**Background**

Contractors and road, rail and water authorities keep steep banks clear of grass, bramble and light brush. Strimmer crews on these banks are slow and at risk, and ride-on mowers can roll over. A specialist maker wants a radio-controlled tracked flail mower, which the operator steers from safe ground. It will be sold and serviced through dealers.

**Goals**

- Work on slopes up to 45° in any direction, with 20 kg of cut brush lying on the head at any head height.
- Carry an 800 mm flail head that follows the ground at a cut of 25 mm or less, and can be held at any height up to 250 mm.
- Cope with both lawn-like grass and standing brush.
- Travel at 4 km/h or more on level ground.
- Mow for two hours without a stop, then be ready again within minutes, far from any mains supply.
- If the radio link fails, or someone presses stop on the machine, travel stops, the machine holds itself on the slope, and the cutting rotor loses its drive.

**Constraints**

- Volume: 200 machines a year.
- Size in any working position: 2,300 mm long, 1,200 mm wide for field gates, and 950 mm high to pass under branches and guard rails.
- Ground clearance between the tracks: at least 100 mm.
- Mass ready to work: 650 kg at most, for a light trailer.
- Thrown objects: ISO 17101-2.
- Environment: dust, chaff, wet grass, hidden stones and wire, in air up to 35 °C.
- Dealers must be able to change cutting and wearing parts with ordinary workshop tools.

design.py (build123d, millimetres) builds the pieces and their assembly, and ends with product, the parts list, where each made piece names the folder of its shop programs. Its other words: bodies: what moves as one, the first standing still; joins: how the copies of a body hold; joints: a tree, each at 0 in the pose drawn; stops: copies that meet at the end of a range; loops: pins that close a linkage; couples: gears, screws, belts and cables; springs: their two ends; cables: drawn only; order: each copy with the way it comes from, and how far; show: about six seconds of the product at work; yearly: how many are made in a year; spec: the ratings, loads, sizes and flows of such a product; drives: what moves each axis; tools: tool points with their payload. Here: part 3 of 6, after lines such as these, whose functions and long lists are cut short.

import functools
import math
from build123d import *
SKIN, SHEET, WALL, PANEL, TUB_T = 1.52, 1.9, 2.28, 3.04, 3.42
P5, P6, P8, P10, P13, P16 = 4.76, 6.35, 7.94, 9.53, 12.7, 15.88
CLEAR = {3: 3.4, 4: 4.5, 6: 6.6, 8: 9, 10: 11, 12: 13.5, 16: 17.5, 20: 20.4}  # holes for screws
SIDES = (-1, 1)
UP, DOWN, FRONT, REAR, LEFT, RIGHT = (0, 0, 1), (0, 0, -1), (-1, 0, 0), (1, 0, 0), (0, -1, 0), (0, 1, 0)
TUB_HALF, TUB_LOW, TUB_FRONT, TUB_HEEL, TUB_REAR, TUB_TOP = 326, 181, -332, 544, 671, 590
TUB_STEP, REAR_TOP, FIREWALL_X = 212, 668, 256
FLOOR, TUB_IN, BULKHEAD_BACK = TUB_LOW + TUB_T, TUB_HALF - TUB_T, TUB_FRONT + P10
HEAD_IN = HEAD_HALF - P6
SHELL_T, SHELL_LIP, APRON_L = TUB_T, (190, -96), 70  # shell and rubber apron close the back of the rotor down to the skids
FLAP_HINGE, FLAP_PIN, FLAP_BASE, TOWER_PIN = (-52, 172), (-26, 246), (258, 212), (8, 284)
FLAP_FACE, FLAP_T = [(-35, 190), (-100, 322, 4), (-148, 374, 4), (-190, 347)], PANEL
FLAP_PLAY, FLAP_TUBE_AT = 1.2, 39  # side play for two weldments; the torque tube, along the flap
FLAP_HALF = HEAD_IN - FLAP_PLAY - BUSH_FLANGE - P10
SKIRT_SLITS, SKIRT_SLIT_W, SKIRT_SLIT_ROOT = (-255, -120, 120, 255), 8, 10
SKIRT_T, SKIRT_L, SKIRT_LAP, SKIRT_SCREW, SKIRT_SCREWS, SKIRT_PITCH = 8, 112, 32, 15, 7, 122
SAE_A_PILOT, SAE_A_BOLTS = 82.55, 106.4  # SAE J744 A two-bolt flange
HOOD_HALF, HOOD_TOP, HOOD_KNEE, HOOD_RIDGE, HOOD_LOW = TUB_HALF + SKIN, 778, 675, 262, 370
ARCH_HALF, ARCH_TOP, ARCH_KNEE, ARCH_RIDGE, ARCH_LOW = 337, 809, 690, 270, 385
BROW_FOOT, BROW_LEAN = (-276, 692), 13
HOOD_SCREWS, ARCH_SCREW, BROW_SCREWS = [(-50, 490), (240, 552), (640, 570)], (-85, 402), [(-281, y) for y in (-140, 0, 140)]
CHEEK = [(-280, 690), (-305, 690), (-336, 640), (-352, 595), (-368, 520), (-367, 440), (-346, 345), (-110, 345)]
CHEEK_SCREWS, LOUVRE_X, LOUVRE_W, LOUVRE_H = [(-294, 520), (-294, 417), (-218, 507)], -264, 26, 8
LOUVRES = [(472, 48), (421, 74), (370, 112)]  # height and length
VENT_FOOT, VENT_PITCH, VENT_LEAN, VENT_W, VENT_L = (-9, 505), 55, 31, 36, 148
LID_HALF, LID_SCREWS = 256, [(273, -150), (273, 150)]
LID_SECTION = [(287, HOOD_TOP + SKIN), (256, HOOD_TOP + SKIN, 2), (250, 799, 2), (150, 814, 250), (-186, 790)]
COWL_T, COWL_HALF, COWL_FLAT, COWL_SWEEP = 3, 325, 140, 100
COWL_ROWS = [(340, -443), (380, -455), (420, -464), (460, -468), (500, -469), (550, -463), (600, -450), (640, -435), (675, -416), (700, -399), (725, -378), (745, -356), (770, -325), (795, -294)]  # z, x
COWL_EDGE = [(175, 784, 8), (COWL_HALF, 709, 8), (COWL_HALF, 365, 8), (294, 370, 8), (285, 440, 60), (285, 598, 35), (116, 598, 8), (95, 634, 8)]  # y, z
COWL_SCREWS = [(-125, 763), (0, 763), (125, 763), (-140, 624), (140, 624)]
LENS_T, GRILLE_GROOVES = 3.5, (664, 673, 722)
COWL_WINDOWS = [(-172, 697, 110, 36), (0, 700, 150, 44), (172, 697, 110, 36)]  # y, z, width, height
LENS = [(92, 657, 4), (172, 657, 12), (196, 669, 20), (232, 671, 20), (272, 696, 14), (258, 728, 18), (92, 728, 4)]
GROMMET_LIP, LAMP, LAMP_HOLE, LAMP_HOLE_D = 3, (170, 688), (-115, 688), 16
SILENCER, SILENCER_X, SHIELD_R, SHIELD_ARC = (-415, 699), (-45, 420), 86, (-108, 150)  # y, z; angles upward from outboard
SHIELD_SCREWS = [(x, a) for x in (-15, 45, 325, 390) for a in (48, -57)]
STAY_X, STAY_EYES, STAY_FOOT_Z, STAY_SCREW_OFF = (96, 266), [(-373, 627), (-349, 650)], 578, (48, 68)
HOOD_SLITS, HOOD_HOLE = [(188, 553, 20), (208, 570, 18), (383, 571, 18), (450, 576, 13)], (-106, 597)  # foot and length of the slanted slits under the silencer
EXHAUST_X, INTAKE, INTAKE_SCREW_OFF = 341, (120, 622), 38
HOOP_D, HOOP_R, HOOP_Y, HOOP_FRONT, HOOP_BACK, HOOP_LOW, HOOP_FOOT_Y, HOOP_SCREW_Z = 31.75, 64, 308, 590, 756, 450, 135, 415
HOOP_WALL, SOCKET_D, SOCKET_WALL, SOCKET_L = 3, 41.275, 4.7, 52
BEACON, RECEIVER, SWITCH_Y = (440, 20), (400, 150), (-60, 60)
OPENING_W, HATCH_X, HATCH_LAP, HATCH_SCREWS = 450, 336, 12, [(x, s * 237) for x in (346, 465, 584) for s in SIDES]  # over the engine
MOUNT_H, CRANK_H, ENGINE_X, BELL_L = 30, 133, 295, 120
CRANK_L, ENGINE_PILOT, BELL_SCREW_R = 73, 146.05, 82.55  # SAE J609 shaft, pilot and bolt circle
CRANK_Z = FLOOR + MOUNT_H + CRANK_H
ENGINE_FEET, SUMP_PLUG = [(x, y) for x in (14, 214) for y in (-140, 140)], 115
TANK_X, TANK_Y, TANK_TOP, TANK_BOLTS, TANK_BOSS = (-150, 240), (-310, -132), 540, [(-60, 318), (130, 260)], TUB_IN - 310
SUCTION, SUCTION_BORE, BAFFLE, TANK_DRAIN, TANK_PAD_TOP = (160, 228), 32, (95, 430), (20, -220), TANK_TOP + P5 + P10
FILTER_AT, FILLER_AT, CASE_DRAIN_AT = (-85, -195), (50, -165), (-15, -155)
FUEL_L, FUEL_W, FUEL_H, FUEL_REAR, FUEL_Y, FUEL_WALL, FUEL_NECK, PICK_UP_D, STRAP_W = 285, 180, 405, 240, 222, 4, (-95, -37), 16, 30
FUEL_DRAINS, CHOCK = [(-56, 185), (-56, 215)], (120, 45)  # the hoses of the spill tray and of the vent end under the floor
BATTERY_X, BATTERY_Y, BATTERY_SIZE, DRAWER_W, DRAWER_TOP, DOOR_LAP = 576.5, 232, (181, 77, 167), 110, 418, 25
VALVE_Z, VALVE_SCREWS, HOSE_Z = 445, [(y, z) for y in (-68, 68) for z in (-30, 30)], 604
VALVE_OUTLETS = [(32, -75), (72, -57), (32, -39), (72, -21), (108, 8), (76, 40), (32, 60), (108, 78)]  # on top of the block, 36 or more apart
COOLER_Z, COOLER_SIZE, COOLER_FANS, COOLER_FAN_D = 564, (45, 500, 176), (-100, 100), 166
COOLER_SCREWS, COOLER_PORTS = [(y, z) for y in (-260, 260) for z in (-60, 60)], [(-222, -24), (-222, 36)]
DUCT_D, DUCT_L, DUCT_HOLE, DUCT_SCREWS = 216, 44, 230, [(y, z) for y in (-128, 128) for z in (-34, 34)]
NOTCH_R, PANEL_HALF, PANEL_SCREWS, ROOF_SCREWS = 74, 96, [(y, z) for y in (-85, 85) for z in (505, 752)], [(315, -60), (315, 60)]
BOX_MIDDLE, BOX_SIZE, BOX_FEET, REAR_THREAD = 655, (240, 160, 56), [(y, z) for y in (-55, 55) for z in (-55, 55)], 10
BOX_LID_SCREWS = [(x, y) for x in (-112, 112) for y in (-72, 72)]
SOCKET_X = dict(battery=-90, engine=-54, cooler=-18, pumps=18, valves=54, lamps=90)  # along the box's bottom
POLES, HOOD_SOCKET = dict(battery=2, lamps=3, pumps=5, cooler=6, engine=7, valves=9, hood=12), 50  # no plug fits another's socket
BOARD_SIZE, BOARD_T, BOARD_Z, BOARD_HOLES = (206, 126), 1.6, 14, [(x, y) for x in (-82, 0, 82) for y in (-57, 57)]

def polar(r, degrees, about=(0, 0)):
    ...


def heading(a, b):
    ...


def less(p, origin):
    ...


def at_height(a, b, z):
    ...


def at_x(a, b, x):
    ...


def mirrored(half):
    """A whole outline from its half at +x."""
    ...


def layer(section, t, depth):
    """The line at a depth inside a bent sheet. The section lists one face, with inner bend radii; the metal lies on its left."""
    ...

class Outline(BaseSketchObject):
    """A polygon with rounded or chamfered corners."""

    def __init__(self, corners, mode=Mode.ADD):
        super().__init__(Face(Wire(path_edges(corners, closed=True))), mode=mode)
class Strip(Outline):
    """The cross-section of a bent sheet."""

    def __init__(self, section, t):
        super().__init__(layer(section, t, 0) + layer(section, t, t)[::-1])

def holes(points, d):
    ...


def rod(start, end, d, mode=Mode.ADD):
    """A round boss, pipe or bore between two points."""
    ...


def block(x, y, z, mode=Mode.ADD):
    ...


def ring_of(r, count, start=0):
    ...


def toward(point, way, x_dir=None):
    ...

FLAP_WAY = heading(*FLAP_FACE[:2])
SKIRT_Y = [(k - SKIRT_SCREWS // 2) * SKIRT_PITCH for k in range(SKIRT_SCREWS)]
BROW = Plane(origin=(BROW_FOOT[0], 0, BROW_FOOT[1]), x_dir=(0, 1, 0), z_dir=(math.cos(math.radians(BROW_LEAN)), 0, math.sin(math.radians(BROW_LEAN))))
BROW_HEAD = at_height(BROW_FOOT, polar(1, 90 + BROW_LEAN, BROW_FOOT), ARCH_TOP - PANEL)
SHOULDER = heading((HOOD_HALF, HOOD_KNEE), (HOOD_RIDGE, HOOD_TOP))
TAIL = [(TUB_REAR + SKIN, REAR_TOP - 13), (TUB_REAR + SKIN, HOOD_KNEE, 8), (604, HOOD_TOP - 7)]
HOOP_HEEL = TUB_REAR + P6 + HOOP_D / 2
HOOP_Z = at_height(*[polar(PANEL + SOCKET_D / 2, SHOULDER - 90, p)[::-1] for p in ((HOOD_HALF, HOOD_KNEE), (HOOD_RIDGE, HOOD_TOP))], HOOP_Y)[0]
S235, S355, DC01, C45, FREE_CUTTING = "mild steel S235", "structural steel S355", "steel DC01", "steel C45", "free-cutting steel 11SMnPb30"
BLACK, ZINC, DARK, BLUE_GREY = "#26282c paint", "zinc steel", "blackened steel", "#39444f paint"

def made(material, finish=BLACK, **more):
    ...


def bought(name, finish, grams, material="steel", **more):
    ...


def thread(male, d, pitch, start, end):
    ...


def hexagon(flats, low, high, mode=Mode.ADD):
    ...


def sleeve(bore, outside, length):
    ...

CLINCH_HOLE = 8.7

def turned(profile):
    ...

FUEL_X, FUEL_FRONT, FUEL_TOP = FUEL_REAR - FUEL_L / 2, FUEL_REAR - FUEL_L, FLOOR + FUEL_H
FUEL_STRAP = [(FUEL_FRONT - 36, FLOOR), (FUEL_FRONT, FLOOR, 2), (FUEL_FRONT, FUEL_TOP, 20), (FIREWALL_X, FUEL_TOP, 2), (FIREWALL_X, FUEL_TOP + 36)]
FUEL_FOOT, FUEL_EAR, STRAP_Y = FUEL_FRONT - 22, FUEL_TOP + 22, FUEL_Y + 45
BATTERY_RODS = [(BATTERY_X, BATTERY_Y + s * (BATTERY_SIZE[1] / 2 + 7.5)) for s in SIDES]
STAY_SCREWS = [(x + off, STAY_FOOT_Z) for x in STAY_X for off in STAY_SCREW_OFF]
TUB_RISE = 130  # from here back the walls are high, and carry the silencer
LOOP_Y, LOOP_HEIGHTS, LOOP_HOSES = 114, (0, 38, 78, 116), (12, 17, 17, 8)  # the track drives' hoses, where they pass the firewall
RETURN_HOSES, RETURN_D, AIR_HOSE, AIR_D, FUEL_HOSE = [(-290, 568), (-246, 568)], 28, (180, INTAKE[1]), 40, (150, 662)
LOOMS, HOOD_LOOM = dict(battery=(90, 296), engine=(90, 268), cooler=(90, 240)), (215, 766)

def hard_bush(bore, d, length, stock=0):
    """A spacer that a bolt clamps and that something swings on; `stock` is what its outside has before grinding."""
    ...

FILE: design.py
@made(S355)
def make_flap_lug():
    x, z = FLAP_PIN
    with BuildPart() as part:
        with BuildSketch():
            Outline([polar(8, FLAP_WAY, FLAP_FACE[0]), (x + 22, z - 4, 17), (x + 6, z + 23, 17), polar(72, FLAP_WAY, FLAP_FACE[0])])
            holes([FLAP_PIN], 16.3)
        extrude(amount=P8 / 2, both=True)
    return part.part


HINGE_SLEEVE_L = HEAD_IN - FLAP_HALF + FLAP_PLAY
HINGE_SLEEVE = dict(bore=12.5, d=19.96, length=HINGE_SLEEVE_L)


@made("case-hardening steel 16MnCr5", DARK)
def make_hinge_sleeve():
    return hard_bush(**HINGE_SLEEVE)


@made("rubber NR", "#4c4a47 rubber")
def make_skirt():
    half = FLAP_HALF - 2
    with BuildPart() as part:
        with BuildSketch():
            Outline(mirrored([(half, -SKIRT_LAP, 2), (half, SKIRT_L, 4)]))
            holes([(y, -SKIRT_SCREW) for y in SKIRT_Y], CLEAR[6])
            with Locations(*[(y, SKIRT_L) for y in SKIRT_SLITS]):
                SlotOverall(2 * (SKIRT_L - SKIRT_SLIT_ROOT), SKIRT_SLIT_W, rotation=90, mode=Mode.SUBTRACT)
        extrude(amount=SKIRT_T)
    return part.part


@made("rubber NR", "#4c4a47 rubber")
def make_apron():
    with BuildPart() as part:
        with BuildSketch():
            Outline(mirrored([(HEAD_IN - 2, -SKIRT_LAP, 2), (HEAD_IN - 2, APRON_L, 4)]))
            holes([(y, -SKIRT_SCREW) for y in SKIRT_Y], CLEAR[6])
        extrude(amount=SKIRT_T)
    return part.part


@made(S235)
def make_skirt_bar():
    with BuildPart() as part:
        with BuildSketch():
            RectangleRounded(2 * FLAP_HALF - 10, 26, 3)
            holes([(y, 0) for y in SKIRT_Y], 6)
        extrude(amount=P5)
    return part.part


# ================================================================ hood
def arch_section(half, low, knee, ridge, top):
    return [(half, low), (half, knee, 8), (ridge, top, 8), (-ridge, top, 8), (-half, knee, 8), (-half, low)]


HOOD_SECTION = arch_section(HOOD_HALF, HOOD_LOW, HOOD_KNEE, HOOD_RIDGE, HOOD_TOP)
ARCH_SECTION = arch_section(ARCH_HALF, ARCH_LOW, ARCH_KNEE, ARCH_RIDGE, ARCH_TOP)

BROW_SECTION = [(BROW_HEAD[0] + 38, BROW_HEAD[1]), (*BROW_HEAD, 3), BROW_FOOT]
INTAKE_SCREWS = [(INTAKE[0] + s * INTAKE_SCREW_OFF, INTAKE[1]) for s in SIDES]
HOOP_TAB_X, HOOP_TAB_DOWN = 600, 32


def shoulder_frame(s, x):
    """On the hood's shoulder, under the hoop: z points outward and y up the slope."""
    up = polar(1, SHOULDER)
    along = (HOOP_Y - HOOD_HALF) * up[0] + (HOOP_Z - HOOD_KNEE) * up[1]
    y, z = polar(along, SHOULDER, (HOOD_HALF, HOOD_KNEE))
    return toward((x, s * y, z), (0, s * up[1], -up[0]), (-s, 0, 0))


def vent_slot(k, length):
    with Locations(polar(length / 2, 90 + VENT_LEAN, (VENT_FOOT[0] + k * VENT_PITCH, VENT_FOOT[1]))):
        SlotCenterToCenter(length, VENT_W, rotation=90 + VENT_LEAN)


@made(DC01)
def make_hood():
    brow_back = layer(BROW_SECTION, PANEL, PANEL)[1:]
    seam = [(x + 2, z) for x, z in (CHEEK[0], CHEEK[-1])]
    with BuildPart() as part:
        with BuildSketch(Plane.YZ.offset(-320)):
            Strip(HOOD_SECTION, SKIN)
        extrude(amount=1000)
        with BuildSketch(Plane.XZ):
            Outline([at_height(*brow_back, HOOD_TOP + 5), at_height(*brow_back, 676), at_height(*seam, HOOD_LOW), (330, 490, 50), (440, 520, 50), (TAIL[0][0], 540, 6), (TAIL[1][0], HOOD_KNEE - 3), (TAIL[2][0], HOOD_TOP - 9), (TAIL[2][0], HOOD_TOP + 5)])
            holes(HOOD_SCREWS, CLEAR[6])
        extrude(amount=HOOD_HALF + 1, both=True, mode=Mode.INTERSECT)
        with BuildSketch(Plane.XZ.offset(HOOD_HALF)):
            for k, length in enumerate((VENT_L, 68, 68)):
                vent_slot(k, length)
            with Locations(*STAY_SCREWS, HOOD_HOLE):
                Circle(CLEAR[6] / 2)
            for x, z, length in HOOD_SLITS:
                with Locations(polar(length / 2, 90 + VENT_LEAN, (x, z))):
                    SlotCenterToCenter(length, 4, rotation=90 + VENT_LEAN)
        extrude(amount=-SKIN, mode=Mode.SUBTRACT)
        with BuildSketch(Plane.XZ.offset(-HOOD_HALF)):
            for k in range(3):
                vent_slot(k, VENT_L)
            with Locations((440, 630)), GridLocations(112, 15, 3, 5):  # the engine's hot air leaves here, by the silencer and through the floor
                SlotOverall(102, 10)
            with Locations(INTAKE):
                Circle(24)
            with Locations(*INTAKE_SCREWS):
                Circle(CLINCH_HOLE / 2)
        extrude(amount=SKIN, mode=Mode.SUBTRACT)
        with BuildSketch(Plane.YZ.offset(-32)):  # the silencer's opening
            lip = polar(68, 180 - SHOULDER, (-HOOD_HALF, HOOD_KNEE))
            Outline([(-HOOD_HALF - 9, 595), (-HOOD_HALF + 9, 595), polar(9, 90 - SHOULDER, lip), polar(30, 270 - SHOULDER, lip), (-HOOD_HALF - 9, 690)])
        extrude(amount=502, mode=Mode.SUBTRACT)
        with BuildSketch(Plane.XY.offset(HOOD_TOP)):
            with Locations((32, 0)):
                RectangleRounded(404, OPENING_W, 25)
            with Locations((HATCH_X, 0)):
                RectangleRounded(TUB_REAR - HATCH_X, OPENING_W, 15, align=(Align.MIN, Align.CENTER))
            with Locations(*LID_SCREWS, *HATCH_SCREWS):
                Circle(CLINCH_HOLE / 2)
            with Locations(*ROOF_SCREWS):
                Circle(CLEAR[6] / 2)
        extrude(amount=-SKIN, mode=Mode.SUBTRACT)
        with Locations(*[shoulder_frame(s, HOOP_TAB_X) * Pos(0, -HOOP_TAB_DOWN) for s in SIDES]):
            Hole(CLINCH_HOLE / 2, 3)
    return part.part


HATCH_EDGE = (TAIL[2][0] + 2, HOOD_TOP)
HATCH_SECTION = [(HATCH_X - HATCH_LAP, HOOD_TOP), (*HATCH_EDGE, 2), polar(20, heading(TAIL[2], TAIL[1]), HATCH_EDGE)]


@made(DC01)
def make_hatch():
    with BuildPart() as part:
        with BuildSketch(Plane.XZ):
            Strip(HATCH_SECTION, SHEET)
        extrude(amount=OPENING_W / 2 + 2 * HATCH_LAP, both=True)
        with Locations(*[(*p, HOOD_TOP) for p in HATCH_SCREWS]):
            Hole(CLEAR[6] / 2, 3)
        with Locations(*[(*p, HOOD_TOP) for p in (BEACON, RECEIVER)]):
            Hole(8.25, 3)
    return part.part


def tail_frame(y):
    x, z = polar(60, heading(TAIL[1], TAIL[2]), TAIL[1])
    out = polar(1, heading(TAIL[1], TAIL[2]) - 90)
    return toward((x, y, z), (out[0], 0, out[1]))


@made(DC01)
def make_tail_panel():
    with BuildPart() as part:
        with BuildSketch(Plane.XZ):
            Strip(TAIL, SKIN)
        extrude(amount=TUB_HALF, both=True)
        with BuildSketch(Plane.YZ.offset(590)):
            Outline(layer([(HOOD_HALF, 560), *HOOD_SECTION[1:-1], (-HOOD_HALF, 560)], SKIN, SKIN + 0.2))
        extrude(amount=100, mode=Mode.INTERSECT)
        with Locations(*[tail_frame(y) for y in SWITCH_Y]):  # IEC 60947 22 mm mounting holes
            Hole(11.25, 3)
    return part.part


@made(DC01, "#1c1d20 paint")
def make_vent_screen():
    margin = VENT_W / 2 + 6
    across_x = margin / math.cos(math.radians(VENT_LEAN))
    left, right = [(VENT_FOOT[0] + dx, VENT_FOOT[1]) for dx in (-across_x, 2 * VENT_PITCH + across_x)]
    edge = lambda p, z: (*at_height(p, polar(1, 90 + VENT_LEAN, p), z), 3)
    with BuildPart() as part:
        with BuildSketch():
            Outline([edge(left, 481), (TUB_RISE - 4, 481, 3), (*at_x(right, polar(1, 90 + VENT_LEAN, right), TUB_RISE - 4), 3), edge(right, 656), edge(left, 656)])
            holes([polar(11.5 * row, VENT_LEAN, polar(11 * step + 5.5 * abs(row) - 10, 90 + VENT_LEAN, (VENT_FOOT[0] + k * VENT_PITCH, VENT_FOOT[1])))
                   for k in range(3) for row in (-1, 0, 1) for step in range(16 - abs(row))], 7.5)
        extrude(amount=SKIN / 2, both=True)
    return part.part


@made(DC01)
def make_brow():
    """The plate that closes the front of the arch, above the cowl."""
    rise = 1 / math.cos(math.radians(BROW_LEAN))
    knee, ridge = layer(ARCH_SECTION, PANEL, PANEL + 1.2)[1:3]
    edge = [(*at_height(knee, ridge, z)[:1], (z - BROW_FOOT[1]) * rise) for z in (BROW_FOOT[1], 792)]
    with BuildPart() as part:
        with BuildSketch(Plane.XZ):
            Strip(BROW_SECTION, PANEL)
        extrude(amount=ARCH_HALF, both=True)
        with BuildSketch(BROW):
            Outline(mirrored([(200, 45, 20), (270, 0), edge[0], edge[1], (ARCH_RIDGE - 12, edge[1][1]), (ARCH_RIDGE - 12, 140)]))
        extrude(amount=60, both=True, mode=Mode.INTERSECT)
        with Locations(*[(*p, BROW_HEAD[1]) for p in BROW_SCREWS]):
            Hole(CLINCH_HOLE / 2, PANEL + 1)
    return part.part


@made(DC01, "#2c3037 paint")
def make_arch():
    with BuildPart() as part:
        with BuildSketch(Plane.YZ.offset(-320)):
            Strip(ARCH_SECTION, PANEL)
        extrude(amount=320)
        with BuildSketch(Plane.XZ):
            Outline([(-305, 815), (-305, 799), (-279, 690), (-263, 620, 120), (-141, ARCH_LOW, 6), (-12, ARCH_LOW, 6), (-126, 611, 150), (-158, 683, 150), (-190, 799), (-190, 815)])
            holes([ARCH_SCREW], CLEAR[6])
        extrude(amount=ARCH_HALF + 1, both=True, mode=Mode.INTERSECT)
        with Locations(*[(*p, ARCH_TOP) for p in BROW_SCREWS]):
            Hole(CLEAR[6] / 2, PANEL + 1)
    return part.part


ARCH_GAP = ARCH_HALF - PANEL - HOOD_HALF


@made(S355)
def make_arch_spacer():
    """It is welded to the hood and tapped, so that hood, arch and cowl lift off as one between the tracks"""
    return turned([(3, 0), (7.5, 0, -0.3), (7.5, ARCH_GAP, -0.3), (3, ARCH_GAP)])


def cheek():
    """Flat, with its louvres toward +z; they open downward."""
    with BuildPart() as part:
        with BuildSketch():
            Outline(CHEEK)
            holes(CHEEK_SCREWS, CLEAR[6])
        extrude(amount=SKIN)
        for z, length in LOUVRES:
            low, high, rear = z - LOUVRE_W / 2, z + LOUVRE_W / 2, LOUVRE_X + length
            for base, mode in ((SKIN, Mode.ADD), (0, Mode.SUBTRACT)):
                corners = [(LOUVRE_X, low, base), (rear, low, base), (rear, high, base), (LOUVRE_X, high, base), (LOUVRE_X + LOUVRE_H, low, base + LOUVRE_H), (rear - LOUVRE_H, low, base + LOUVRE_H)]
                faces = [Face(Wire.make_polygon([corners[k] for k in loop])) for loop in ((3, 2, 1, 0), (0, 1, 5, 4), (1, 2, 5), (2, 3, 4, 5), (3, 0, 4))]
                add(Solid(Shell(faces)), mode=mode)
    return part.part


@made(DC01)
def make_left_cheek():
    return cheek()


@made(DC01)
def make_right_cheek():
    with BuildPart() as part:
        add(mirror(cheek(), Plane.YZ, mode=Mode.PRIVATE))
    return part.part


@made(DC01, "#2c3037 paint")
def make_lid():
    with BuildPart() as part:
        with BuildSketch(Plane.XZ):
            Strip(LID_SECTION, SKIN)
        extrude(amount=LID_HALF, both=True)
        with Locations(*[(*p, HOOD_TOP) for p in LID_SCREWS]):
            Hole(CLEAR[6] / 2, 3)
    return part.part


@made(DC01, "#2c3037 paint")
def make_lid_side():
    """Its nose hooks under the arch."""
    under = layer(LID_SECTION, SKIN, SKIN)
    with BuildPart() as part:
        with BuildSketch():
            Outline([at_height(under[2], under[1], HOOD_TOP), under[2], under[3], under[4], (-194, under[4][1]), (-194, ARCH_TOP - PANEL - 0.8, 2), (-208, ARCH_TOP - PANEL - 0.8, 8), (-208, HOOD_TOP, 3)])
        extrude(amount=PANEL / 2, both=True)
    return part.part


@functools.cache
def cowl_face():
    """The cowl's outside: one profile across the middle, swept back toward both sides."""
    profile = Edge.make_spline([(x, 0, z) for z, x in COWL_ROWS])
    sweep_back = lambda y: COWL_SWEEP * (max(abs(y) - COWL_FLAT, 0) / (COWL_HALF - COWL_FLAT)) ** 2
    columns = [(COWL_HALF + 20) * k / 15 for k in range(-15, 16)]
    face = Face.make_surface_from_array_of_points([[profile.position_at(k / 24) + (sweep_back(y), y, 0) for y in columns] for k in range(25)], tol=0.1, min_deg=3, max_deg=3)
    return face if face.normal_at().X < 0 else -face


def cowl_frame(y, z):
    """On the outside of the cowl's straight middle: z points out of it, y up along it."""
    point, normal = cowl_face().find_intersection_points(Axis((-600, 0, z), (1, 0, 0)))[0]
    return toward((point.X, y, z), (normal.X, 0, normal.Z), (0, -1, 0))


COWL_HOLE = 12


@made("ASA", "#43464b plastic")
def make_cowl():
    with BuildPart() as part:
        thicken(cowl_face(), -COWL_T)
        with BuildSketch(Plane.YZ.offset(-500)):
            Outline(mirrored(COWL_EDGE[::-1]))
            for y, z, width, height in COWL_WINDOWS:
                with Locations((y, z)):
                    RectangleRounded(width, height, 8, mode=Mode.SUBTRACT)
        extrude(amount=320, mode=Mode.INTERSECT)
        with Locations(*[cowl_frame(*p) for p in COWL_SCREWS]):
            Hole(COWL_HOLE / 2, 6)
    return part.part


def glue_face():
    return cowl_face().moved(Pos(-0.15, 0, 0))


def lens(s):
    with BuildPart() as part:
        thicken(glue_face(), LENS_T)
        with BuildSketch(Plane.YZ.offset(-300)):
            Outline([(s * p[0], *p[1:]) for p in LENS])
        extrude(amount=160, dir=(-1, 0, 0), taper=0.6, mode=Mode.INTERSECT)
    return part.part


@made("PC", "white plastic")
def make_left_lens():
    return lens(-1)


@made("PC", "white plastic")
def make_right_lens():
    return lens(1)


@made("ASA", "#2a2c30 plastic")
def make_grille():
    with BuildPart() as part:
        thicken(glue_face(), LENS_T)
        with BuildSketch(Plane.YZ.offset(-365)):
            Outline(mirrored([(LENS[0][0], LENS[0][1], 3), (LENS[0][0], LENS[-1][1], 3)]))
        extrude(amount=85, dir=(-1, 0, 0), taper=0.7, mode=Mode.INTERSECT)
        with BuildSketch(Plane.YZ.offset(-440)):
            with Locations((0, COWL_WINDOWS[1][1])), GridLocations(20, 12, 7, 3):
                RectangleRounded(16, 8, 2.5)
            with Locations(*[(0, z) for z in GRILLE_GROOVES]):
                SlotOverall(2 * LENS[0][0] - 20, 3.5)
        extrude(amount=75, taper=1, mode=Mode.SUBTRACT)
    return part.part


@bought("rubber panel grommet with steel sleeve, 12 hole, 3 panel, M6", "black rubber", 4, "rubber")
def make_cowl_grommet():
    low = -COWL_T - GROMMET_LIP
    return turned([(3.2, low), (6, low), (7.2, low + 2), (7.2, -COWL_T - 0.2), (COWL_HOLE / 2 - 0.1, -COWL_T - 0.2), (COWL_HOLE / 2 - 0.1, 0), (10, 0), (10, 2, 1), (3.2, 2)])


@bought("rubber well nut M6, 12 hole, 3 panel", "black rubber", 4, "rubber", threads=[thread(False, 6, 1, (0, 0, 0), (0, 0, 6))])
def make_well_nut():
    """Its flange lies behind the cowl, and the screw swells its end in front."""
    waist = COWL_HOLE / 2 - 0.1
    return turned([(3.2, -COWL_T - GROMMET_LIP), (8.5, -COWL_T - GROMMET_LIP), (8.5, -COWL_T - 0.3), (waist, -COWL_T - 0.3), (waist, 0.2), (7.2, 0.2), (7.2, 2), (waist - 0.6, 6), (3, 6), (3, 0), (3.2, 0)])


def cowl_seat(k):
    """Where a cowl screw meets its bracket, and the slope there."""
    at = cowl_frame(*COWL_SCREWS[k]) * Pos(0, 0, -COWL_T - GROMMET_LIP)
    return (at.position.X, at.position.Z), heading((0, 0), (at.y_axis.direction.X, at.y_axis.direction.Z))


def rail_length():
    (x, z), slope = cowl_seat(1)
    gap = (Vector(x, 0, z) - BROW.origin).dot(BROW.z_dir)
    return -gap / math.cos(math.radians(slope - BROW_LEAN)) - PANEL * math.tan(math.radians(slope - BROW_LEAN))


@made(DC01)
def make_cowl_rail():
    with BuildPart() as part:
        with BuildSketch():
            Outline(mirrored([(COWL_FLAT, -12, 4), (COWL_FLAT, rail_length())]))
            holes([(y, 0) for y, _ in COWL_SCREWS[:3]], CLINCH_HOLE)
        extrude(amount=-PANEL)
    return part.part


def cowl_bracket_section():
    seat, slope = cowl_seat(3)
    knee = polar(24, slope, seat)
    return [(TUB_FRONT, knee[1]), (*knee, 3), polar(-11, slope, seat)]


@made(DC01)
def make_cowl_bracket():
    with BuildPart() as part:
        with BuildSketch(Plane.XZ):
            Strip(cowl_bracket_section(), PANEL)
        extrude(amount=12, both=True)
        with Locations(Pos(0, -COWL_SCREWS[3][0], 0) * cowl_frame(*COWL_SCREWS[3])):
            Hole(CLEAR[6] / 2, 12)
    return part.part


def round_silencer(x, angle, r):
    """On the silencer, at an angle upward from outboard; z points away from its axis."""
    y, z = polar(1, 180 - angle)
    return toward((x, r * y, r * z), (0, y, z), (1, 0, 0))


SHIELD_IN = SHIELD_R - SKIN
BOSS_TOP = SHIELD_IN - 0.22
SILENCER_THREADS = [thread(False, 6, 1, round_silencer(x, a, BOSS_TOP).position, round_silencer(x, a, 72).position) for x, a in SHIELD_SCREWS]
SILENCER_THREADS += [thread(False, 6, 1, (x + P5, *less(eye, SILENCER)), (x + P5 + 14, *less(eye, SILENCER))) for x in STAY_X for eye in STAY_EYES]
SILENCER_THREADS += [thread(False, 8, 1.25, (SILENCER_X[1] - 4, 0, 0), (SILENCER_X[1] - 18, 0, 0))]


@bought("silencer for a 764 cc twin, 140 x 425, side inlet with a bellows", "#202020 paint", 4800, threads=SILENCER_THREADS)
def make_silencer():
    with BuildPart() as part:
        rod((-25, 0, 0), (400, 0, 0), 140)
        rod((SILENCER_X[0] - 36, 0, 0), (-25, 0, 0), 42)
        rod((400, 0, 0), (SILENCER_X[1] - 4, 0, 0), 24)
        rod((EXHAUST_X, 60, 0), (EXHAUST_X, 190, 0), 42)
        for y in range(92, 150, 8):  # the engine moves on its rubber mounts
            rod((EXHAUST_X, y, 0), (EXHAUST_X, y + 4, 0), 50)
        for x, angle in SHIELD_SCREWS:
            rod(round_silencer(x, angle, 68).position, round_silencer(x, angle, BOSS_TOP).position, 12)
        for x in STAY_X:
            for eye in [less(p, SILENCER) for p in STAY_EYES]:
                rod((x + P5, *eye), (x + P5 + 14, *eye), 18)
                rod((x + P5 + 7, 0.8 * eye[0], 0.8 * eye[1]), (x + P5 + 7, *eye), 12)
        for hole in SILENCER_THREADS:
            rod(hole["from"], hole["to"], hole["d"], Mode.SUBTRACT)
        rod((-22, 0, 0), (397, 0, 0), 134, Mode.SUBTRACT)
        rod((SILENCER_X[0] - 36, 0, 0), (0, 0, 0), 36, Mode.SUBTRACT)
        rod((EXHAUST_X, 0, 0), (EXHAUST_X, 190, 0), 38.2, Mode.SUBTRACT)
    return part.part


@bought("exhaust band clamp 42 mm with its M6 screw", "steel", 60, "stainless steel")
def make_exhaust_clamp():
    with BuildPart() as part:
        rod((0, 0, 0), (0, 0, 20), 45)
        rod((-27, -16, 10), (-27, 16, 10), 12)
        Hole(21, 21)
    return part.part


SLOT_ROWS, SLOT_L, SLOT_W, SLOT_PITCH = range(-87, 139, 15), 56, 10, 68
SHIELD_SLOTS = [(sum(SILENCER_X) / 2 + (k - 2.5) * SLOT_PITCH, a) for a in SLOT_ROWS if a not in {angle for _, angle in SHIELD_SCREWS}
                for k in (range(6) if a < SHIELD_SCREWS[0][1] else (0, 1, 4, 5))]


@made(DC01, "#2e3033 paint")
def make_heat_shield():
    with BuildPart() as part:
        with BuildSketch(Plane.YZ.offset(SILENCER_X[0])):
            Circle(SHIELD_R)
            Circle(SHIELD_IN, mode=Mode.SUBTRACT)
            Outline([(0, 0), *[polar(2 * SHIELD_R, 180 - a) for a in (SHIELD_ARC[1], 200, SHIELD_ARC[0] + 360)]], Mode.SUBTRACT)
        extrude(amount=SILENCER_X[1] - SILENCER_X[0])
        with BuildSketch(mode=Mode.PRIVATE) as slot:
            SlotOverall(SLOT_L, SLOT_W)
        cutter = Solid.extrude(slot.face(), (0, 0, 5))
        add([round_silencer(x, a, SHIELD_IN - 2) * cutter for x, a in SHIELD_SLOTS], mode=Mode.SUBTRACT)
        with Locations(*[round_silencer(x, a, SHIELD_R) for x, a in SHIELD_SCREWS]):
            Hole(CLEAR[6] / 2, 3)
    return part.part


def shield_end(bore):
    with BuildPart() as part:
        with BuildSketch():
            Circle(SHIELD_IN - 0.2)
            holes([(0, 0)], bore)
            for r in (34, 51, 68):
                for start in (62, 152, 242, 332):
                    SlotArc(Edge.make_circle(r, start_angle=start, end_angle=start + 56), 9, mode=Mode.SUBTRACT)
        extrude(amount=SKIN)
    return part.part


@made(DC01, "#2e3033 paint")
def make_shield_front():
    return shield_end(44)


@made(DC01, "#2e3033 paint")
def make_shield_back():
    return shield_end(CLEAR[8])


STAY_SECTION = [(STAY_SCREW_OFF[1] + 11, 0), (0, 0, 5), (0, -62)]


@made(S235)
def make_silencer_stay():
    """x along the machine, y = 0 on the hood's side. Two screws hold the silencer, and two go through the hood into the tub's wall"""
    lower, upper = [(y + HOOD_HALF, z) for y, z in STAY_EYES]
    low, high = STAY_FOOT_Z - 10, STAY_FOOT_Z + 13
    with BuildPart() as part:
        with BuildSketch(Plane.XY.offset(low)):
            Strip(STAY_SECTION, P5)
        extrude(amount=130)
        with BuildSketch(Plane.YZ.offset(-1)):
            Outline([(1, low), (-22, low, 4), (lower[0] - 9, lower[1] - 18, 10), (lower[0] - 9, lower[1] + 4, 6), (upper[0] - 4, upper[1] + 9, 6), (upper[0] + 9, upper[1] + 9, 8), (upper[0] + 9, high, 2), (1, high)])
            holes([lower, upper], CLEAR[6])
        extrude(amount=STAY_SECTION[0][0] + 2, mode=Mode.INTERSECT)
        for x in STAY_SCREW_OFF:
            rod((x, 1, STAY_FOOT_Z), (x, -P5 - 1, STAY_FOOT_Z), CLEAR[6], Mode.SUBTRACT)
    return part.part


HOOP_POINTS = [(x, s * HOOP_Y, z) for s in SIDES for x, z in [(HOOP_FRONT, HOOP_Z), (HOOP_BACK, HOOP_Z), (HOOP_HEEL, HOOP_LOW)][::-s]]


@made(S235)
def make_hoop():
    with BuildPart() as part:
        with BuildLine() as line:
            FilletPolyline(*HOOP_POINTS, radius=HOOP_R)
        with BuildSketch(Plane(origin=HOOP_POINTS[0], z_dir=(1, 0, 0))):
            Circle(HOOP_D / 2)
            Circle(HOOP_D / 2 - HOOP_WALL, mode=Mode.SUBTRACT)
        sweep(path=line.wire())
        rod((HOOP_HEEL, 0, HOOP_LOW - HOOP_D), (HOOP_HEEL, 0, HOOP_LOW), 6, Mode.SUBTRACT)  # drain for the rain that its open ends let in
    return part.part


@made(S235)
def make_hoop_socket():
    return sleeve(SOCKET_D - 2 * SOCKET_WALL, SOCKET_D, SOCKET_L)


@made(S355)
def make_hoop_tab():
    with BuildPart() as part:
        with BuildSketch():
            Outline(mirrored([(16, -HOOP_TAB_DOWN - 11, 10), (16, 10, 3)]))
            holes([(0, -HOOP_TAB_DOWN)], CLEAR[6])
        extrude(amount=PANEL)
    return part.part


@made(S235)
def make_hoop_foot():
    with BuildPart() as part:
        with BuildSketch():
            Outline(mirrored([(13, -13, 10), (13, HOOP_LOW - HOOP_SCREW_Z + 18, 5)]))
            holes([(0, 0)], CLEAR[8])
        extrude(amount=P6)
    return part.part


@bought("cyclone air pre-cleaner with elbow, 50 mm", "#30353c plastic", 450, "PP")
def make_pre_cleaner():
    """y points out of the hood's side."""
    with BuildPart() as part:
        with BuildSketch(Plane.YZ):
            Outline([(0, 138), (30, 138), (66, 156, 6), (66, 186, 14), (0, 198)])
        revolve()
        rod((0, 0, 0), (0, 0, 140), 50)
        Sphere(28)
        rod((0, -INTAKE_REACH, 0), (0, 0, 0), 52)
        with BuildSketch(Plane.XZ.offset(INTAKE_REACH)):
            SlotOverall(2 * INTAKE_SCREW_OFF + 22, 58)
            holes([(s * INTAKE_SCREW_OFF, 0) for s in SIDES], CLEAR[6])
        extrude(amount=-5)
        rod((0, -INTAKE_REACH, 0), (0, -5, 0), 44, Mode.SUBTRACT)
    return part.part


INTAKE_REACH = 76
STUD_16 = [thread(True, 16, 2, (0, 0, 0), (0, 0, -14))]
STUD_22 = [thread(True, 22, 1.5, (0, 0, 0), (0, 0, -14))]


@bought("LED beacon, amber, 12 V 6 W", "#ff9a10 plastic", 150, "PC", threads=STUD_16)
def make_beacon():
    return turned([(0, -14), (8, -14), (8, 0), (30, 0), (30, 14), (36, 16), (35, 41, 5), (0, 41)])


@bought("2.4 GHz safety receiver with antenna, 5 V, serial output, and a stop contact that opens at the transmitter's stop or when the signal is lost", "black plastic", 90, "ABS", threads=STUD_16)
def make_receiver():
    return turned([(0, -14), (8, -14), (8, 0), (32, 0), (30, 17, 8), (0, 17)])


@bought("emergency stop button 22 mm, normally closed, 24 V 20 A", "#c0281e plastic", 60, "PA6", threads=STUD_22)
def make_stop_button():
    return turned([(0, -40), (9.5, -40), (9.5, -14), (11, -14), (11, 0), (15, 0), (15, 8), (9, 8), (9, 14), (20, 14), (20, 24, 6), (0, 26)])


@bought("key switch 22 mm, 12 V 30 A", "chrome", 80, threads=STUD_22)
def make_key_switch():
    return turned([(0, -40), (9.5, -40), (9.5, -14), (11, -14), (11, 0), (15, 0), (14, 8, 2), (0, 8)])


@bought("panel nut M22 x 1.5", "black plastic", 4, "PA6", threads=[thread(False, 22, 1.5, (0, 0, 0), (0, 0, 6))])
def make_panel_nut():
    with BuildPart() as part:
        hexagon(27, 0, 6)
        Hole(11, 7)
    return part.part


@bought("LED work lamp 12 V 9 W, M8 stud", "aluminium", 110, "aluminium", threads=[thread(True, 8, 1.25, (0, 0, 0), (0, 0, -10))])
def make_lamp():
    return turned([(0, -10), (4, -10), (4, 0), (22, 0), (25, 20, 2), (0, 22)])


# ================================================================ power pack
ENGINE = "V-twin petrol engine 764 cc, 18 kW at 3600 rpm, SAE J609 shaft, 12 V starter, choke and throttle actuators, 20 A charging coil"
BELL_SCREWS = ring_of(BELL_SCREW_R, 4, 45)
FOOT_T = 14
EXHAUST_END = (EXHAUST_X - ENGINE_X, SILENCER[0] + 160, SILENCER[1] - CRANK_Z)
AIR_INLET, AIR_ELBOW_X = (-20, AIR_HOSE[0], AIR_HOSE[1] - CRANK_Z), 25
STARTER_POST, FUEL_INLET, ENGINE_PLUG = (162, 135, 16), (30, 112, FUEL_HOSE[1] - CRANK_Z), (30, 120, LOOMS["engine"][1] - CRANK_Z)
FAN_FACE = 322


@bought(ENGINE, "#3b3d40 paint", 47500, "aluminium", threads=[thread(False, 10, 1.5, (0, *p), (20, *p)) for p in BELL_SCREWS])
def make_engine():
    """The origin is the middle of the face at the shaft's end; the fan is at +x."""
    with BuildPart() as part:
        with BuildSketch(Plane.YZ):
            Outline(mirrored([(104, -CRANK_H + 2), (104, 110, 50)]))
        extrude(amount=230)
        with BuildSketch(Plane.XY.offset(-CRANK_H)):
            with Locations((114, 0)):
                RectangleRounded(240, 2 * ENGINE_FEET[1][1] + 44, 16)
            holes(ENGINE_FEET, CLEAR[10])
        extrude(amount=FOOT_T)
        for s in SIDES:
            with Locations(Pos(130, 0, 0) * Rot(s * 45, 0, 0)):
                with Locations((0, 0, 165)):
                    Box(104, 84, 170)
                with Locations(*[(0, 0, 140 + 16 * k) for k in range(6)]):
                    Box(136, 116, 6)
                with Locations((0, 0, 260)):
                    Box(120, 96, 44)
        with BuildSketch(Plane.YZ.offset(230)):
            Circle(148)
            Outline(mirrored([(110, 20), (215, 150, 25), (130, 235, 25)]))
            Outline(mirrored([(220, -120), (220, 240)]), Mode.INTERSECT)
        extrude(amount=70)
        rod((300, 0, 0), (FAN_FACE, 0, 0), DUCT_D + 12)
        rod((FAN_FACE - 8, 0, 0), (FAN_FACE, 0, 0), DUCT_D - 16, Mode.SUBTRACT)
        rod((SUMP_PLUG, 0, -CRANK_H - 9), (SUMP_PLUG, 0, -CRANK_H), 20)
        with BuildSketch(Plane.XY.offset(238)):
            with Locations((110, 0)):
                RectangleRounded(240, 210, 30)
        extrude(amount=108, taper=5)
        block((90, 170), (-35, 35), (100, 240))
        rod((AIR_ELBOW_X, 80, AIR_INLET[2]), (AIR_ELBOW_X, AIR_INLET[1] + 23, AIR_INLET[2]), 46)
        rod((AIR_ELBOW_X, *AIR_INLET[1:]), AIR_INLET, AIR_D)
        rod((FUEL_INLET[0], 90, FUEL_INLET[2]), FUEL_INLET, 8)
        rod((ENGINE_PLUG[0], 100, ENGINE_PLUG[2]), ENGINE_PLUG, 24)
        rod((70, 135, -35), (195, 135, -35), 72)
        rod((*STARTER_POST[:2], -10), STARTER_POST, 14)
        rod((105, -100, -45), (105, -175, -45), 72)
        rod((EXHAUST_END[0], -165, 175), (EXHAUST_END[0], -165, EXHAUST_END[2] + 22), 44)
        rod((EXHAUST_END[0], -165, EXHAUST_END[2]), EXHAUST_END, 38)
        rod((46, -175, 175), (46, 175, 175), 34)
        for s in SIDES:
            rod((40, s * 170, 175), (90, s * 170, 175), 40)
        rod((0, 0, 0), (5, 0, 0), ENGINE_PILOT, Mode.SUBTRACT)
        rod((0, 0, 0), (60, 0, 0), 25.5, Mode.SUBTRACT)
        for p in BELL_SCREWS:
            rod((0, *p), (20, *p), 10, Mode.SUBTRACT)
    return part.part


def keyed_shaft(start, end, d, key_w, key_from, key_to, mode=Mode.ADD):
    rod((start, 0, 0), (end, 0, 0), d, mode)
    block((key_from, key_to), (-key_w / 2, key_w / 2), (0, d / 2 + 0.4 * key_w), mode)


@bought(ENGINE, "steel", 530)
def make_crankshaft():
    with BuildPart() as part:
        keyed_shaft(-CRANK_L, 60, 25.4, 6.35, 2 - CRANK_L, 30 - CRANK_L)
    return part.part


HUB_L, PUMP_SHAFT_L = 32, 41


@bought("jaw coupling 65 mm, keyed bores 25.4 and 19.05", "aluminium", 650, "aluminium")
def make_coupling():
    with BuildPart() as part:
        engine_end, pump_end = HUB_L - CRANK_L, PUMP_SHAFT_L - BELL_L - HUB_L
        rod((pump_end, 0, 0), (engine_end, 0, 0), 65)
        keyed_shaft(-CRANK_L, engine_end, 25.42, 6.37, -CRANK_L, engine_end, Mode.SUBTRACT)
        keyed_shaft(pump_end, pump_end + HUB_L, 19.07, 4.78, pump_end, pump_end + HUB_L, Mode.SUBTRACT)
    return part.part


BELL_FLANGE = 18


@made("aluminium 6061-T6", "aluminium")
def make_bell_housing():
    with BuildPart() as part:
        with BuildSketch(Plane.XZ):
            Outline([(SAE_A_PILOT / 2 + 0.01, -4, -1), (ENGINE_PILOT / 2 - 0.025, -4, -1), (ENGINE_PILOT / 2 - 0.025, 0), (94, 0, -1),
                     (94, BELL_FLANGE, -1), (66, BELL_FLANGE), (66, BELL_L, -1), (SAE_A_PILOT / 2 + 0.01, BELL_L, -1)])
        revolve()
        with Locations(*BELL_SCREWS):
            Hole(CLEAR[10] / 2)
        with Locations(*[(s * SAE_A_BOLTS / 2, 0, BELL_L) for s in SIDES]):
            Hole(5, 26)
    return part.part


PUMPS = "tandem piston pump 2 x 7 cc with charge pump, 160 bar reliefs and 12 V proportional control, and gear pumps 14 cc and 3 cc, SAE A"
LOOP_X, LOOP_PORT_Y = -70, 92
PRESSURE_PORTS = [((-255, 60, 18), 20), ((-291, 60, 18), 13)]  # place and hose, of the rotor's pump and of the cylinders'
BRAKE_PORT, CASE_PORT = (-218, -30, 76), (-190, 0, 104)  # the brakes' gallery, from the valve block; the drain of all three cases, to the tank
PUMP_X = ENGINE_X - BELL_L
PUMP_INLET = (-195, 76, SUCTION[1] - CRANK_Z)


@bought(PUMPS, "#55595e paint", 18200)
def make_pump_stack():
    """The origin is the middle of the flange."""
    with BuildPart() as part:
        with BuildSketch(Plane.YZ):
            Circle(50)
            SlotOverall(SAE_A_BOLTS + 26, 40)
            holes([(s * SAE_A_BOLTS / 2, 0) for s in SIDES], CLEAR[10])
        extrude(amount=-14)
        rod((6, 0, 0), (0, 0, 0), SAE_A_PILOT - 0.05)
        rod((0, 0, 0), (-70, 0, 0), 76)
        with BuildSketch(Plane.YZ.offset(-66)):
            Outline(mirrored([(58, -58, 20), (58, 92, 12)]))
        extrude(amount=-144)
        with BuildSketch(Plane.YZ.offset(-210)):
            RectangleRounded(88, 100, 22)
        extrude(amount=-92)
        for x in (-105, -155):
            rod((x, -45, 108), (x, 45, 108), 36)
        for s in SIDES:
            block((-120, -90), sorted((s * 40, s * (LOOP_PORT_Y + 12))), (-14, LOOP_HEIGHTS[-1] + 12))
            for z, d in zip(LOOP_HEIGHTS, LOOP_HOSES):
                rod((-90, s * LOOP_PORT_Y, z), (LOOP_X, s * LOOP_PORT_Y, z), d + 4)
        for (x, y, z), d in PRESSURE_PORTS:
            rod((x, 30, z), (x, y, z), d + 3)
        rod(BRAKE_PORT, (-200, *BRAKE_PORT[1:]), 12)
        rod(CASE_PORT, (*CASE_PORT[:2], 80), 24)
        elbow = (-245, *PUMP_INLET[1:])
        rod((elbow[0], 0, -30), elbow, 44)
        with Locations(elbow):
            Sphere(25)
        rod(elbow, PUMP_INLET, 38)
        rod((6, 0, 0), (-50, 0, 0), 19.15, Mode.SUBTRACT)
    return part.part


@bought(PUMPS, "steel", 200)
def make_pump_shaft():
    with BuildPart() as part:
        keyed_shaft(-50, PUMP_SHAFT_L, 19.05, 4.76, 12, PUMP_SHAFT_L - 2)
    return part.part


@bought("rubber bobbin mount 50 x 30, M10 stud and socket", "black rubber", 150, "rubber", threads=[thread(True, 10, 1.5, (0, 0, 0), (0, 0, -18)), thread(False, 10, 1.5, (0, 0, MOUNT_H), (0, 0, MOUNT_H - 13))])
def make_engine_mount():
    return turned([(0, -18), (5, -18), (5, 0), (25, 0), (25, 3), (22, MOUNT_H / 2, 30), (25, MOUNT_H - 3), (25, MOUNT_H), (5, MOUNT_H), (5, MOUNT_H - 13), (0, MOUNT_H - 13)])


TANK_SECTION = [(TANK_Y[0], FLOOR), (TANK_Y[1], FLOOR, 3), (TANK_Y[1], TANK_TOP)]


@made(DC01)
def make_oil_tank():
    """24 l gross, filled to 19."""
    with BuildPart() as part:
        with BuildSketch(Plane.YZ.offset(TANK_X[0])):
            Strip(TANK_SECTION, SHEET)
        extrude(amount=TANK_X[1] - TANK_X[0])
        rod((SUCTION[0], TANK_Y[1] + 1, SUCTION[1]), (SUCTION[0], TANK_Y[1] - 3, SUCTION[1]), SUCTION_BORE + 4.4, Mode.SUBTRACT)
        with Locations((*TANK_DRAIN, FLOOR)):
            Hole(8, SHEET + 1)
    return part.part


@made(DC01)
def make_tank_wall():
    with BuildPart() as part:
        with BuildSketch():
            Rectangle(TANK_X[1] - TANK_X[0], TANK_TOP - FLOOR - SHEET, align=Align.MIN)
        extrude(amount=SHEET / 2, both=True)
    return part.part


@made(DC01)
def make_tank_end():
    with BuildPart() as part:
        with BuildSketch():
            Outline([*layer(TANK_SECTION, SHEET, 0), (TANK_Y[0], TANK_TOP)])
        extrude(amount=SHEET / 2, both=True)
    return part.part

@made(DC01)
def make_tank_baffle():
    """Oil from the filter goes round and over it, and sheds its air on the way to the suction. Its cut corners let both cells drain."""
    near, far = TANK_Y[0] + SHEET, TANK_Y[1] - SHEET
    with BuildPart() as part:
        with BuildSketch():
            Outline([(near, FLOOR + SHEET, -45), (far, FLOOR + SHEET, -12), (far, BAFFLE[1]), (near, BAFFLE[1])])
        extrude(amount=SHEET / 2, both=True)
    return part.part


DRAIN_BOSS_L = 10


@made(S355)
def make_drain_boss():
    return turned([(7, 0), (13.5, 0, -0.5), (13.5, DRAIN_BOSS_L, -0.5), (7, DRAIN_BOSS_L)])


FILTER_SCREWS = [(FILTER_AT[0], FILTER_AT[1] + s * 45) for s in SIDES]


@made(S235)
def make_tank_top():
    with BuildPart() as part:
        with BuildSketch():
            Outline([(TANK_X[0] - SHEET, TANK_Y[0], 2), (TANK_X[1] + SHEET, TANK_Y[0], 2), (TANK_X[1] + SHEET, TANK_Y[1], 2), (TANK_X[0] - SHEET, TANK_Y[1], 2)])
            holes([FILTER_AT], 64)
            holes([FILLER_AT, CASE_DRAIN_AT], 28)
        extrude(amount=P5)
    return part.part


@made(S235)
def make_tank_pad():
    """It is seam welded to the tank's top, which closes the filter's screw holes."""
    with BuildPart() as part:
        with BuildSketch():
            front, back, near, far = FILTER_AT[0] - 42, FILLER_AT[0] + 24, FILTER_AT[1] - 57, FILTER_AT[1] + 59
            Outline([(front, near, 12), (front + 84, near, 12), (back, FILLER_AT[1] - 24, 12), (back, far, 12), (front, far, 12)])
            holes([FILTER_AT], 61)
            holes(FILTER_SCREWS, 8)
            holes([FILLER_AT], 24)
            holes([CASE_DRAIN_AT], 22)
        extrude(amount=P10)
    return part.part


@made(S355)
def make_tank_boss():
    return turned([(5, 0), (15.5, 0, -0.5), (15.5, TANK_BOSS, -0.5), (5, TANK_BOSS)])


@made(S355)
def make_tank_spigot():
    r = SUCTION_BORE / 2  # 75 l/min at 1.6 m/s, into a 38 mm hose
    return turned([(r, -4), (r + 2, -4, -0.5), (r + 2, 0), (r + 7.5, 0), (r + 7.5, 5, -0.5), (r + 3, 5), (r + 3, 30, -1.5), (r, 30)])


@bought("tank-top return filter with its O-ring, 10 micron, 80 l/min", "aluminium", 650, "aluminium")
def make_return_filter():
    with BuildPart() as part:
        with BuildSketch():
            SlotOverall(112, 30, rotation=90)
            Circle(35)
            holes([less(p, FILTER_AT) for p in FILTER_SCREWS], CLEAR[8])
        extrude(amount=8)
        rod((0, 0, -150), (0, 0, 58), 60)
        rod((0, 0, 32), (55, 0, 32), 32)
    return part.part


DIPSTICK_L = 130


@bought("filler breather M24 x 1.5 with its seal and a dipstick", "black plastic", 70, "PA6", threads=[thread(True, 24, 1.5, (0, 0, 0), (0, 0, -12))])
def make_filler_cap():
    return turned([(0, -DIPSTICK_L), (2.5, -DIPSTICK_L), (2.5, -12), (12, -12), (12, 0), (17, 0), (17, 10), (26, 12), (26, 40, 5), (0, 40)])


DRAIN_TAIL = (0, 42, 22)


@bought("adjustable hose-tail elbow M22 x 1.5, 13 bore", ZINC, 110, threads=[thread(True, 22, 1.5, (0, 0, 0), (0, 0, -12))])
def make_drain_elbow():
    with BuildPart() as part:
        rod((0, 0, -12), (0, 0, 33), 22)
        hexagon(27, 0, 7)
        rod((0, 0, DRAIN_TAIL[2]), DRAIN_TAIL, 15)
    return part.part


NECK_D, NECK_H, NECK_BORE, TRAY_R, TRAY_Z = 56, 178, 46, 68, 135  # the filler stands right under the lid


def fuel_tank_body(wall):
    with BuildPart() as part:
        with Locations((0, 0, FUEL_H / 2)):
            Box(FUEL_L - 2 * wall, FUEL_W - 2 * wall, FUEL_H - 2 * wall)
        fillet(part.edges(), 20 - wall)
        with BuildSketch():  # swages keep the long walls flat
            with GridLocations(100, FUEL_W + 48, 2, 2):
                Circle(30 + wall)
        extrude(amount=FUEL_H, mode=Mode.SUBTRACT)
    return part.part


@made("HDPE", "#d9d6c8 plastic")
def make_fuel_tank():
    with BuildPart() as part:
        add(fuel_tank_body(0))
        add(fuel_tank_body(FUEL_WALL), mode=Mode.SUBTRACT)
        with Locations((*FUEL_NECK, FUEL_H)):
            Hole(NECK_BORE / 2, 10)
        with Locations((0, 0, FUEL_H)):
            Hole(PICK_UP_D / 2, 10)
    return part.part


def barbed(r):
    """Half section of a rubber plug, from its tip up to the tank's outside. A hole of radius r squeezes its waist."""
    return [(r - 1, -FUEL_WALL - 6), (r + 1.4, -FUEL_WALL - 2), (r + 1.4, -FUEL_WALL - 0.2), (r + 0.4, -FUEL_WALL - 0.2), (r + 0.4, 0)]


TRAY_DRAIN, NECK_VENT = (FUEL_DRAINS[0][0] - FUEL_X - FUEL_NECK[0], 0, TRAY_Z - 16), (0, 44, TRAY_Z - 25)


@bought("spin-weld filler neck M56 x 4 with spill tray and rollover vent valve", "black plastic", 260, "HDPE", threads=[thread(True, NECK_D, 4, (0, 0, NECK_H - 14), (0, 0, NECK_H))])
def make_filler_neck():
    r, bore = NECK_D / 2, NECK_BORE / 2
    with BuildPart() as part:
        with BuildSketch(Plane.XZ):
            Outline([(bore, 0), (r + 4, 0), (r + 4, 6), (r, 6), (r, TRAY_Z), (TRAY_R, TRAY_Z, 3), (TRAY_R, TRAY_Z + 24), (TRAY_R - 2.5, TRAY_Z + 24), (TRAY_R - 2.5, TRAY_Z + 3), (r, TRAY_Z + 3), (r, NECK_H), (bore, NECK_H)])
        revolve()
        rod(TRAY_DRAIN, (*TRAY_DRAIN[:2], TRAY_Z + 1), 8)
        rod((0, r - 2, NECK_VENT[2]), NECK_VENT, 12)
        rod(TRAY_DRAIN, (*TRAY_DRAIN[:2], TRAY_Z + 3), 5, Mode.SUBTRACT)
    return part.part


@bought("screw fuel cap M56 x 4 with its gasket", "black plastic", 60, "PA6", threads=[thread(False, NECK_D, 4, (0, 0, 0), (0, 0, -14))])
def make_fuel_cap():
    return turned([(0, 0), (NECK_D / 2, 0), (NECK_D / 2, -14), (34, -14), (34, 10, 4), (0, 10)])


@bought("fuel pick-up with a 16 mm sealing grommet, a limp hose and a weighted strainer", "black rubber", 70, "rubber NBR")
def make_fuel_pick_up():
    """It hangs from the middle of the top, and swings to the low side on a slope."""
    end = FUEL_WALL + 3 - FUEL_H
    return turned([(2, end), (7, end, -1), (7, end + 28, -2), (3.5, end + 28), (3.5, -FUEL_WALL - 6), *barbed(PICK_UP_D / 2), (12, 0), (12, 3), (3.5, 3), (3.5, 22), (2, 22)])


@made(DC01, ZINC)
def make_fuel_strap():
    with BuildPart() as part:
        with BuildSketch(Plane.XZ):
            Strip(FUEL_STRAP, SHEET)
        extrude(amount=STRAP_W / 2, both=True)
        rod((FUEL_FOOT, 0, FLOOR - 1), (FUEL_FOOT, 0, FLOOR + 3), CLEAR[8], Mode.SUBTRACT)
        with BuildSketch(Plane.YZ.offset(FIREWALL_X - SHEET)):  # it is pressed down on the tank before this screw is tightened
            with Locations((0, FUEL_EAR)):
                SlotCenterToCenter(6, CLEAR[8], rotation=90)
        extrude(amount=SHEET, mode=Mode.SUBTRACT)
    return part.part


BATTERY_POSTS = [(s * 72, -27, BATTERY_SIZE[2] + 10) for s in SIDES]


@bought("AGM battery 12 V 20 Ah, M6 terminals", "#1d1f22 plastic", 6200, "ABS", threads=[thread(False, 6, 1, p, (*p[:2], BATTERY_SIZE[2])) for p in BATTERY_POSTS])
def make_battery():
    with BuildPart() as part:
        Box(*BATTERY_SIZE, align=(Align.CENTER, Align.CENTER, Align.MIN))
        fillet(part.edges().filter_by(Axis.Y).group_by(Axis.Z)[-1], 3)
        for x, y, z in BATTERY_POSTS:
            rod((x, y, BATTERY_SIZE[2]), (x, y, z), 14)
            rod((x, y, BATTERY_SIZE[2]), (x, y, z), 6, Mode.SUBTRACT)
    return part.part


POST_FUSE_H = 12


@bought("insulated battery terminal fuse 30 A", "#b3261e plastic", 30, "PA6")
def make_post_fuse():
    with BuildPart() as part:
        block((-11, 11), (-11, 11), (0, POST_FUSE_H))
        Hole(CLEAR[6] / 2)
    return part.part


@made(S235, ZINC)
def make_battery_bar():
    with BuildPart() as part:
        with BuildSketch():
            SlotOverall(DRAWER_W, STRAP_W)
            holes([(y - BATTERY_Y, 0) for _, y in BATTERY_RODS], CLEAR[8])
        extrude(amount=P5)
    return part.part


VALVE_L, VALVE_HALF, VALVE_H, VALVE_RETURN = 125, 88, 45, (37, -105, 0)
VALVE_INLETS, VALVE_BRAKE, VALVE_PLUG = [(32, 105, 0), (84, 105, 0)], (VALVE_L + 10, -30, -22), (VALVE_L + 30, -60, 25)


@bought("solenoid valve block 12 V, seven coils of 1.5 A: rotor, lift up, down and float, flap open and shut, and brake release, with restrictors, pilot checks and reliefs of 180, 85 and 40 bar",
        "aluminium", 7200, "aluminium", threads=[thread(False, 8, 1.25, (0, *p), (18, *p)) for p in VALVE_SCREWS])
def make_valve_block():
    """Float opens both ends of the lift cylinders to the tank: the head rides on its skids, and the spring cans bear part of its weight."""
    with BuildPart() as part:
        block((0, VALVE_L), (-VALVE_HALF, VALVE_HALF), (-VALVE_H, VALVE_H))
        for y, z in [(y, 22) for y in (-24, 6, 36, 66)] + [(y, -22) for y in (6, 36, 66)]:
            rod((VALVE_L, y, z), (VALVE_L + 52, y, z), 26)
        for x, y in VALVE_OUTLETS:
            rod((x, y, VALVE_H), (x, y, VALVE_H + 10), 18)
        for x, y, z in (*VALVE_INLETS, VALVE_RETURN):
            rod((x, math.copysign(VALVE_HALF, y), z), (x, y, z), 30 if y < 0 else 24)
        for end, d in ((VALVE_BRAKE, 12), (VALVE_PLUG, 24)):
            rod((VALVE_L, *end[1:]), end, d)
        for p in VALVE_SCREWS:
            rod((0, *p), (18, *p), 8, Mode.SUBTRACT)
    return part.part


COOLER_PORT_X, COOLER_FLANGE, COOLER_LEAD = -30, 2, (-42, COOLER_FANS[1] + 35, 0)


@bought("oil cooler 500 x 176 x 45 with grass screen, bypass, thermistor and two fans 12 V 48 W, 0.13 kW/K", "#202020 paint", 7400, "aluminium")
def make_oil_cooler():
    """The core stands outside the tail, in cool air, and its fans reach in through the wall. The 5 kW lost in the oil warm it by 38 K."""
    depth, width, high = COOLER_SIZE
    with BuildPart() as part:
        block((0, depth), (-width / 2, width / 2), (-high / 2, high / 2))
        with Locations(*[(depth, 0, 13 * k) for k in range(-6, 7)]):
            Box(12, width - 80, 8, mode=Mode.SUBTRACT)
        with BuildSketch(Plane.YZ):
            RectangleRounded(width + 40, high - 30, 5)
            holes(COOLER_SCREWS, CLEAR[6])
        extrude(amount=COOLER_FLANGE)
        for y in COOLER_FANS:
            rod((0, y, 0), (-32, y, 0), COOLER_FAN_D)
            rod((-6, y, 0), (-32, y, 0), COOLER_FAN_D - 10, Mode.SUBTRACT)
            rod((0, y, 0), (-48, y, 0), 70)
        for y, z in COOLER_PORTS:
            rod((0, y, z), (COOLER_PORT_X, y, z), 32)
    return part.part


DUCT_SEAM = 1


@made(DC01)
def make_fan_duct():
    """The engine's fan breathes outside air only, through this ring."""
    with BuildPart() as part:
        with BuildSketch():
            Circle(DUCT_D / 2)
            Circle(DUCT_D / 2 - SKIN, mode=Mode.SUBTRACT)
            Outline([(0, 0), *[polar(DUCT_D, s * DUCT_SEAM / 2) for s in SIDES]], Mode.SUBTRACT)
        extrude(amount=DUCT_L)
    return part.part


@made(DC01)
def make_duct_flange():
    with BuildPart() as part:
        with BuildSketch():
            Circle(DUCT_HOLE / 2 + 9)
            RectangleRounded(2 * DUCT_SCREWS[-1][0] + 20, 2 * DUCT_SCREWS[-1][1] + 20, 10)
            holes([(0, 0)], DUCT_D - 2 * SKIN)
            holes(DUCT_SCREWS, CLEAR[6])
        extrude(amount=SHEET)
    return part.part


@bought("push-on edge seal with a bulb, EPDM, 680 long", "black rubber", 70, "rubber EPDM")
def make_duct_seal():
    """Its bulb bears on the rim of the engine's fan housing."""
    outer, inner, reach = DUCT_D / 2, DUCT_D / 2 - SKIN, TUB_REAR - DUCT_L - ENGINE_X - FAN_FACE
    return turned([(inner - 2.5, -10), (inner, -10), (inner, 0), (outer, 0), (outer, -10), (outer + 2.5, -10), (outer + 2.5, reach, 3), (inner - 2.5, reach, 3)])


SCREEN_T = 2


@bought("wire chaff screen 225 mm with four eyes, 80 % open", ZINC, 190)
def make_fan_screen():
    with BuildPart() as part:
        with BuildSketch():
            for r in range(114, 5, -9):
                Circle(r)
                Circle(r - 1.6, mode=Mode.SUBTRACT)
            for p in DUCT_SCREWS[:2]:
                SlotCenterToCenter(2 * math.hypot(*p), 3, rotation=heading((0, 0), p))
            Rectangle(3, 226)
            with Locations(*DUCT_SCREWS):
                Circle(7)
            holes(DUCT_SCREWS, CLEAR[6])
        extrude(amount=SCREEN_T)
    return part.part


BOX_FOOT, BOX_WALL, BOX_LID_T, SOCKET_Z, SOCKET_DEEP, PLUG_L = 4, 4, 5, 33, 9, 54
SOCKETS = {**{name: toward((x, -BOX_SIZE[1] / 2, SOCKET_Z), LEFT) for name, x in SOCKET_X.items()}, "hood": toward((-BOX_SIZE[0] / 2, HOOD_SOCKET, SOCKET_Z), FRONT)}
BOX_THREADS = [thread(False, 6, 1, (*p, 0), (*p, REAR_THREAD)) for p in BOX_FEET] + [thread(False, 4, 0.7, (*p, BOX_SIZE[2]), (*p, BOX_SIZE[2] - 12)) for p in BOX_LID_SCREWS]
BOX_THREADS += [thread(False, 3, 0.5, (*p, BOARD_Z), (*p, BOARD_Z - 7)) for p in BOARD_HOLES]
BOX_THREADS += [thread(False, 20, 1.5, at.position, (at * Pos(0, 0, -BOX_WALL)).position) for at in SOCKETS.values()]
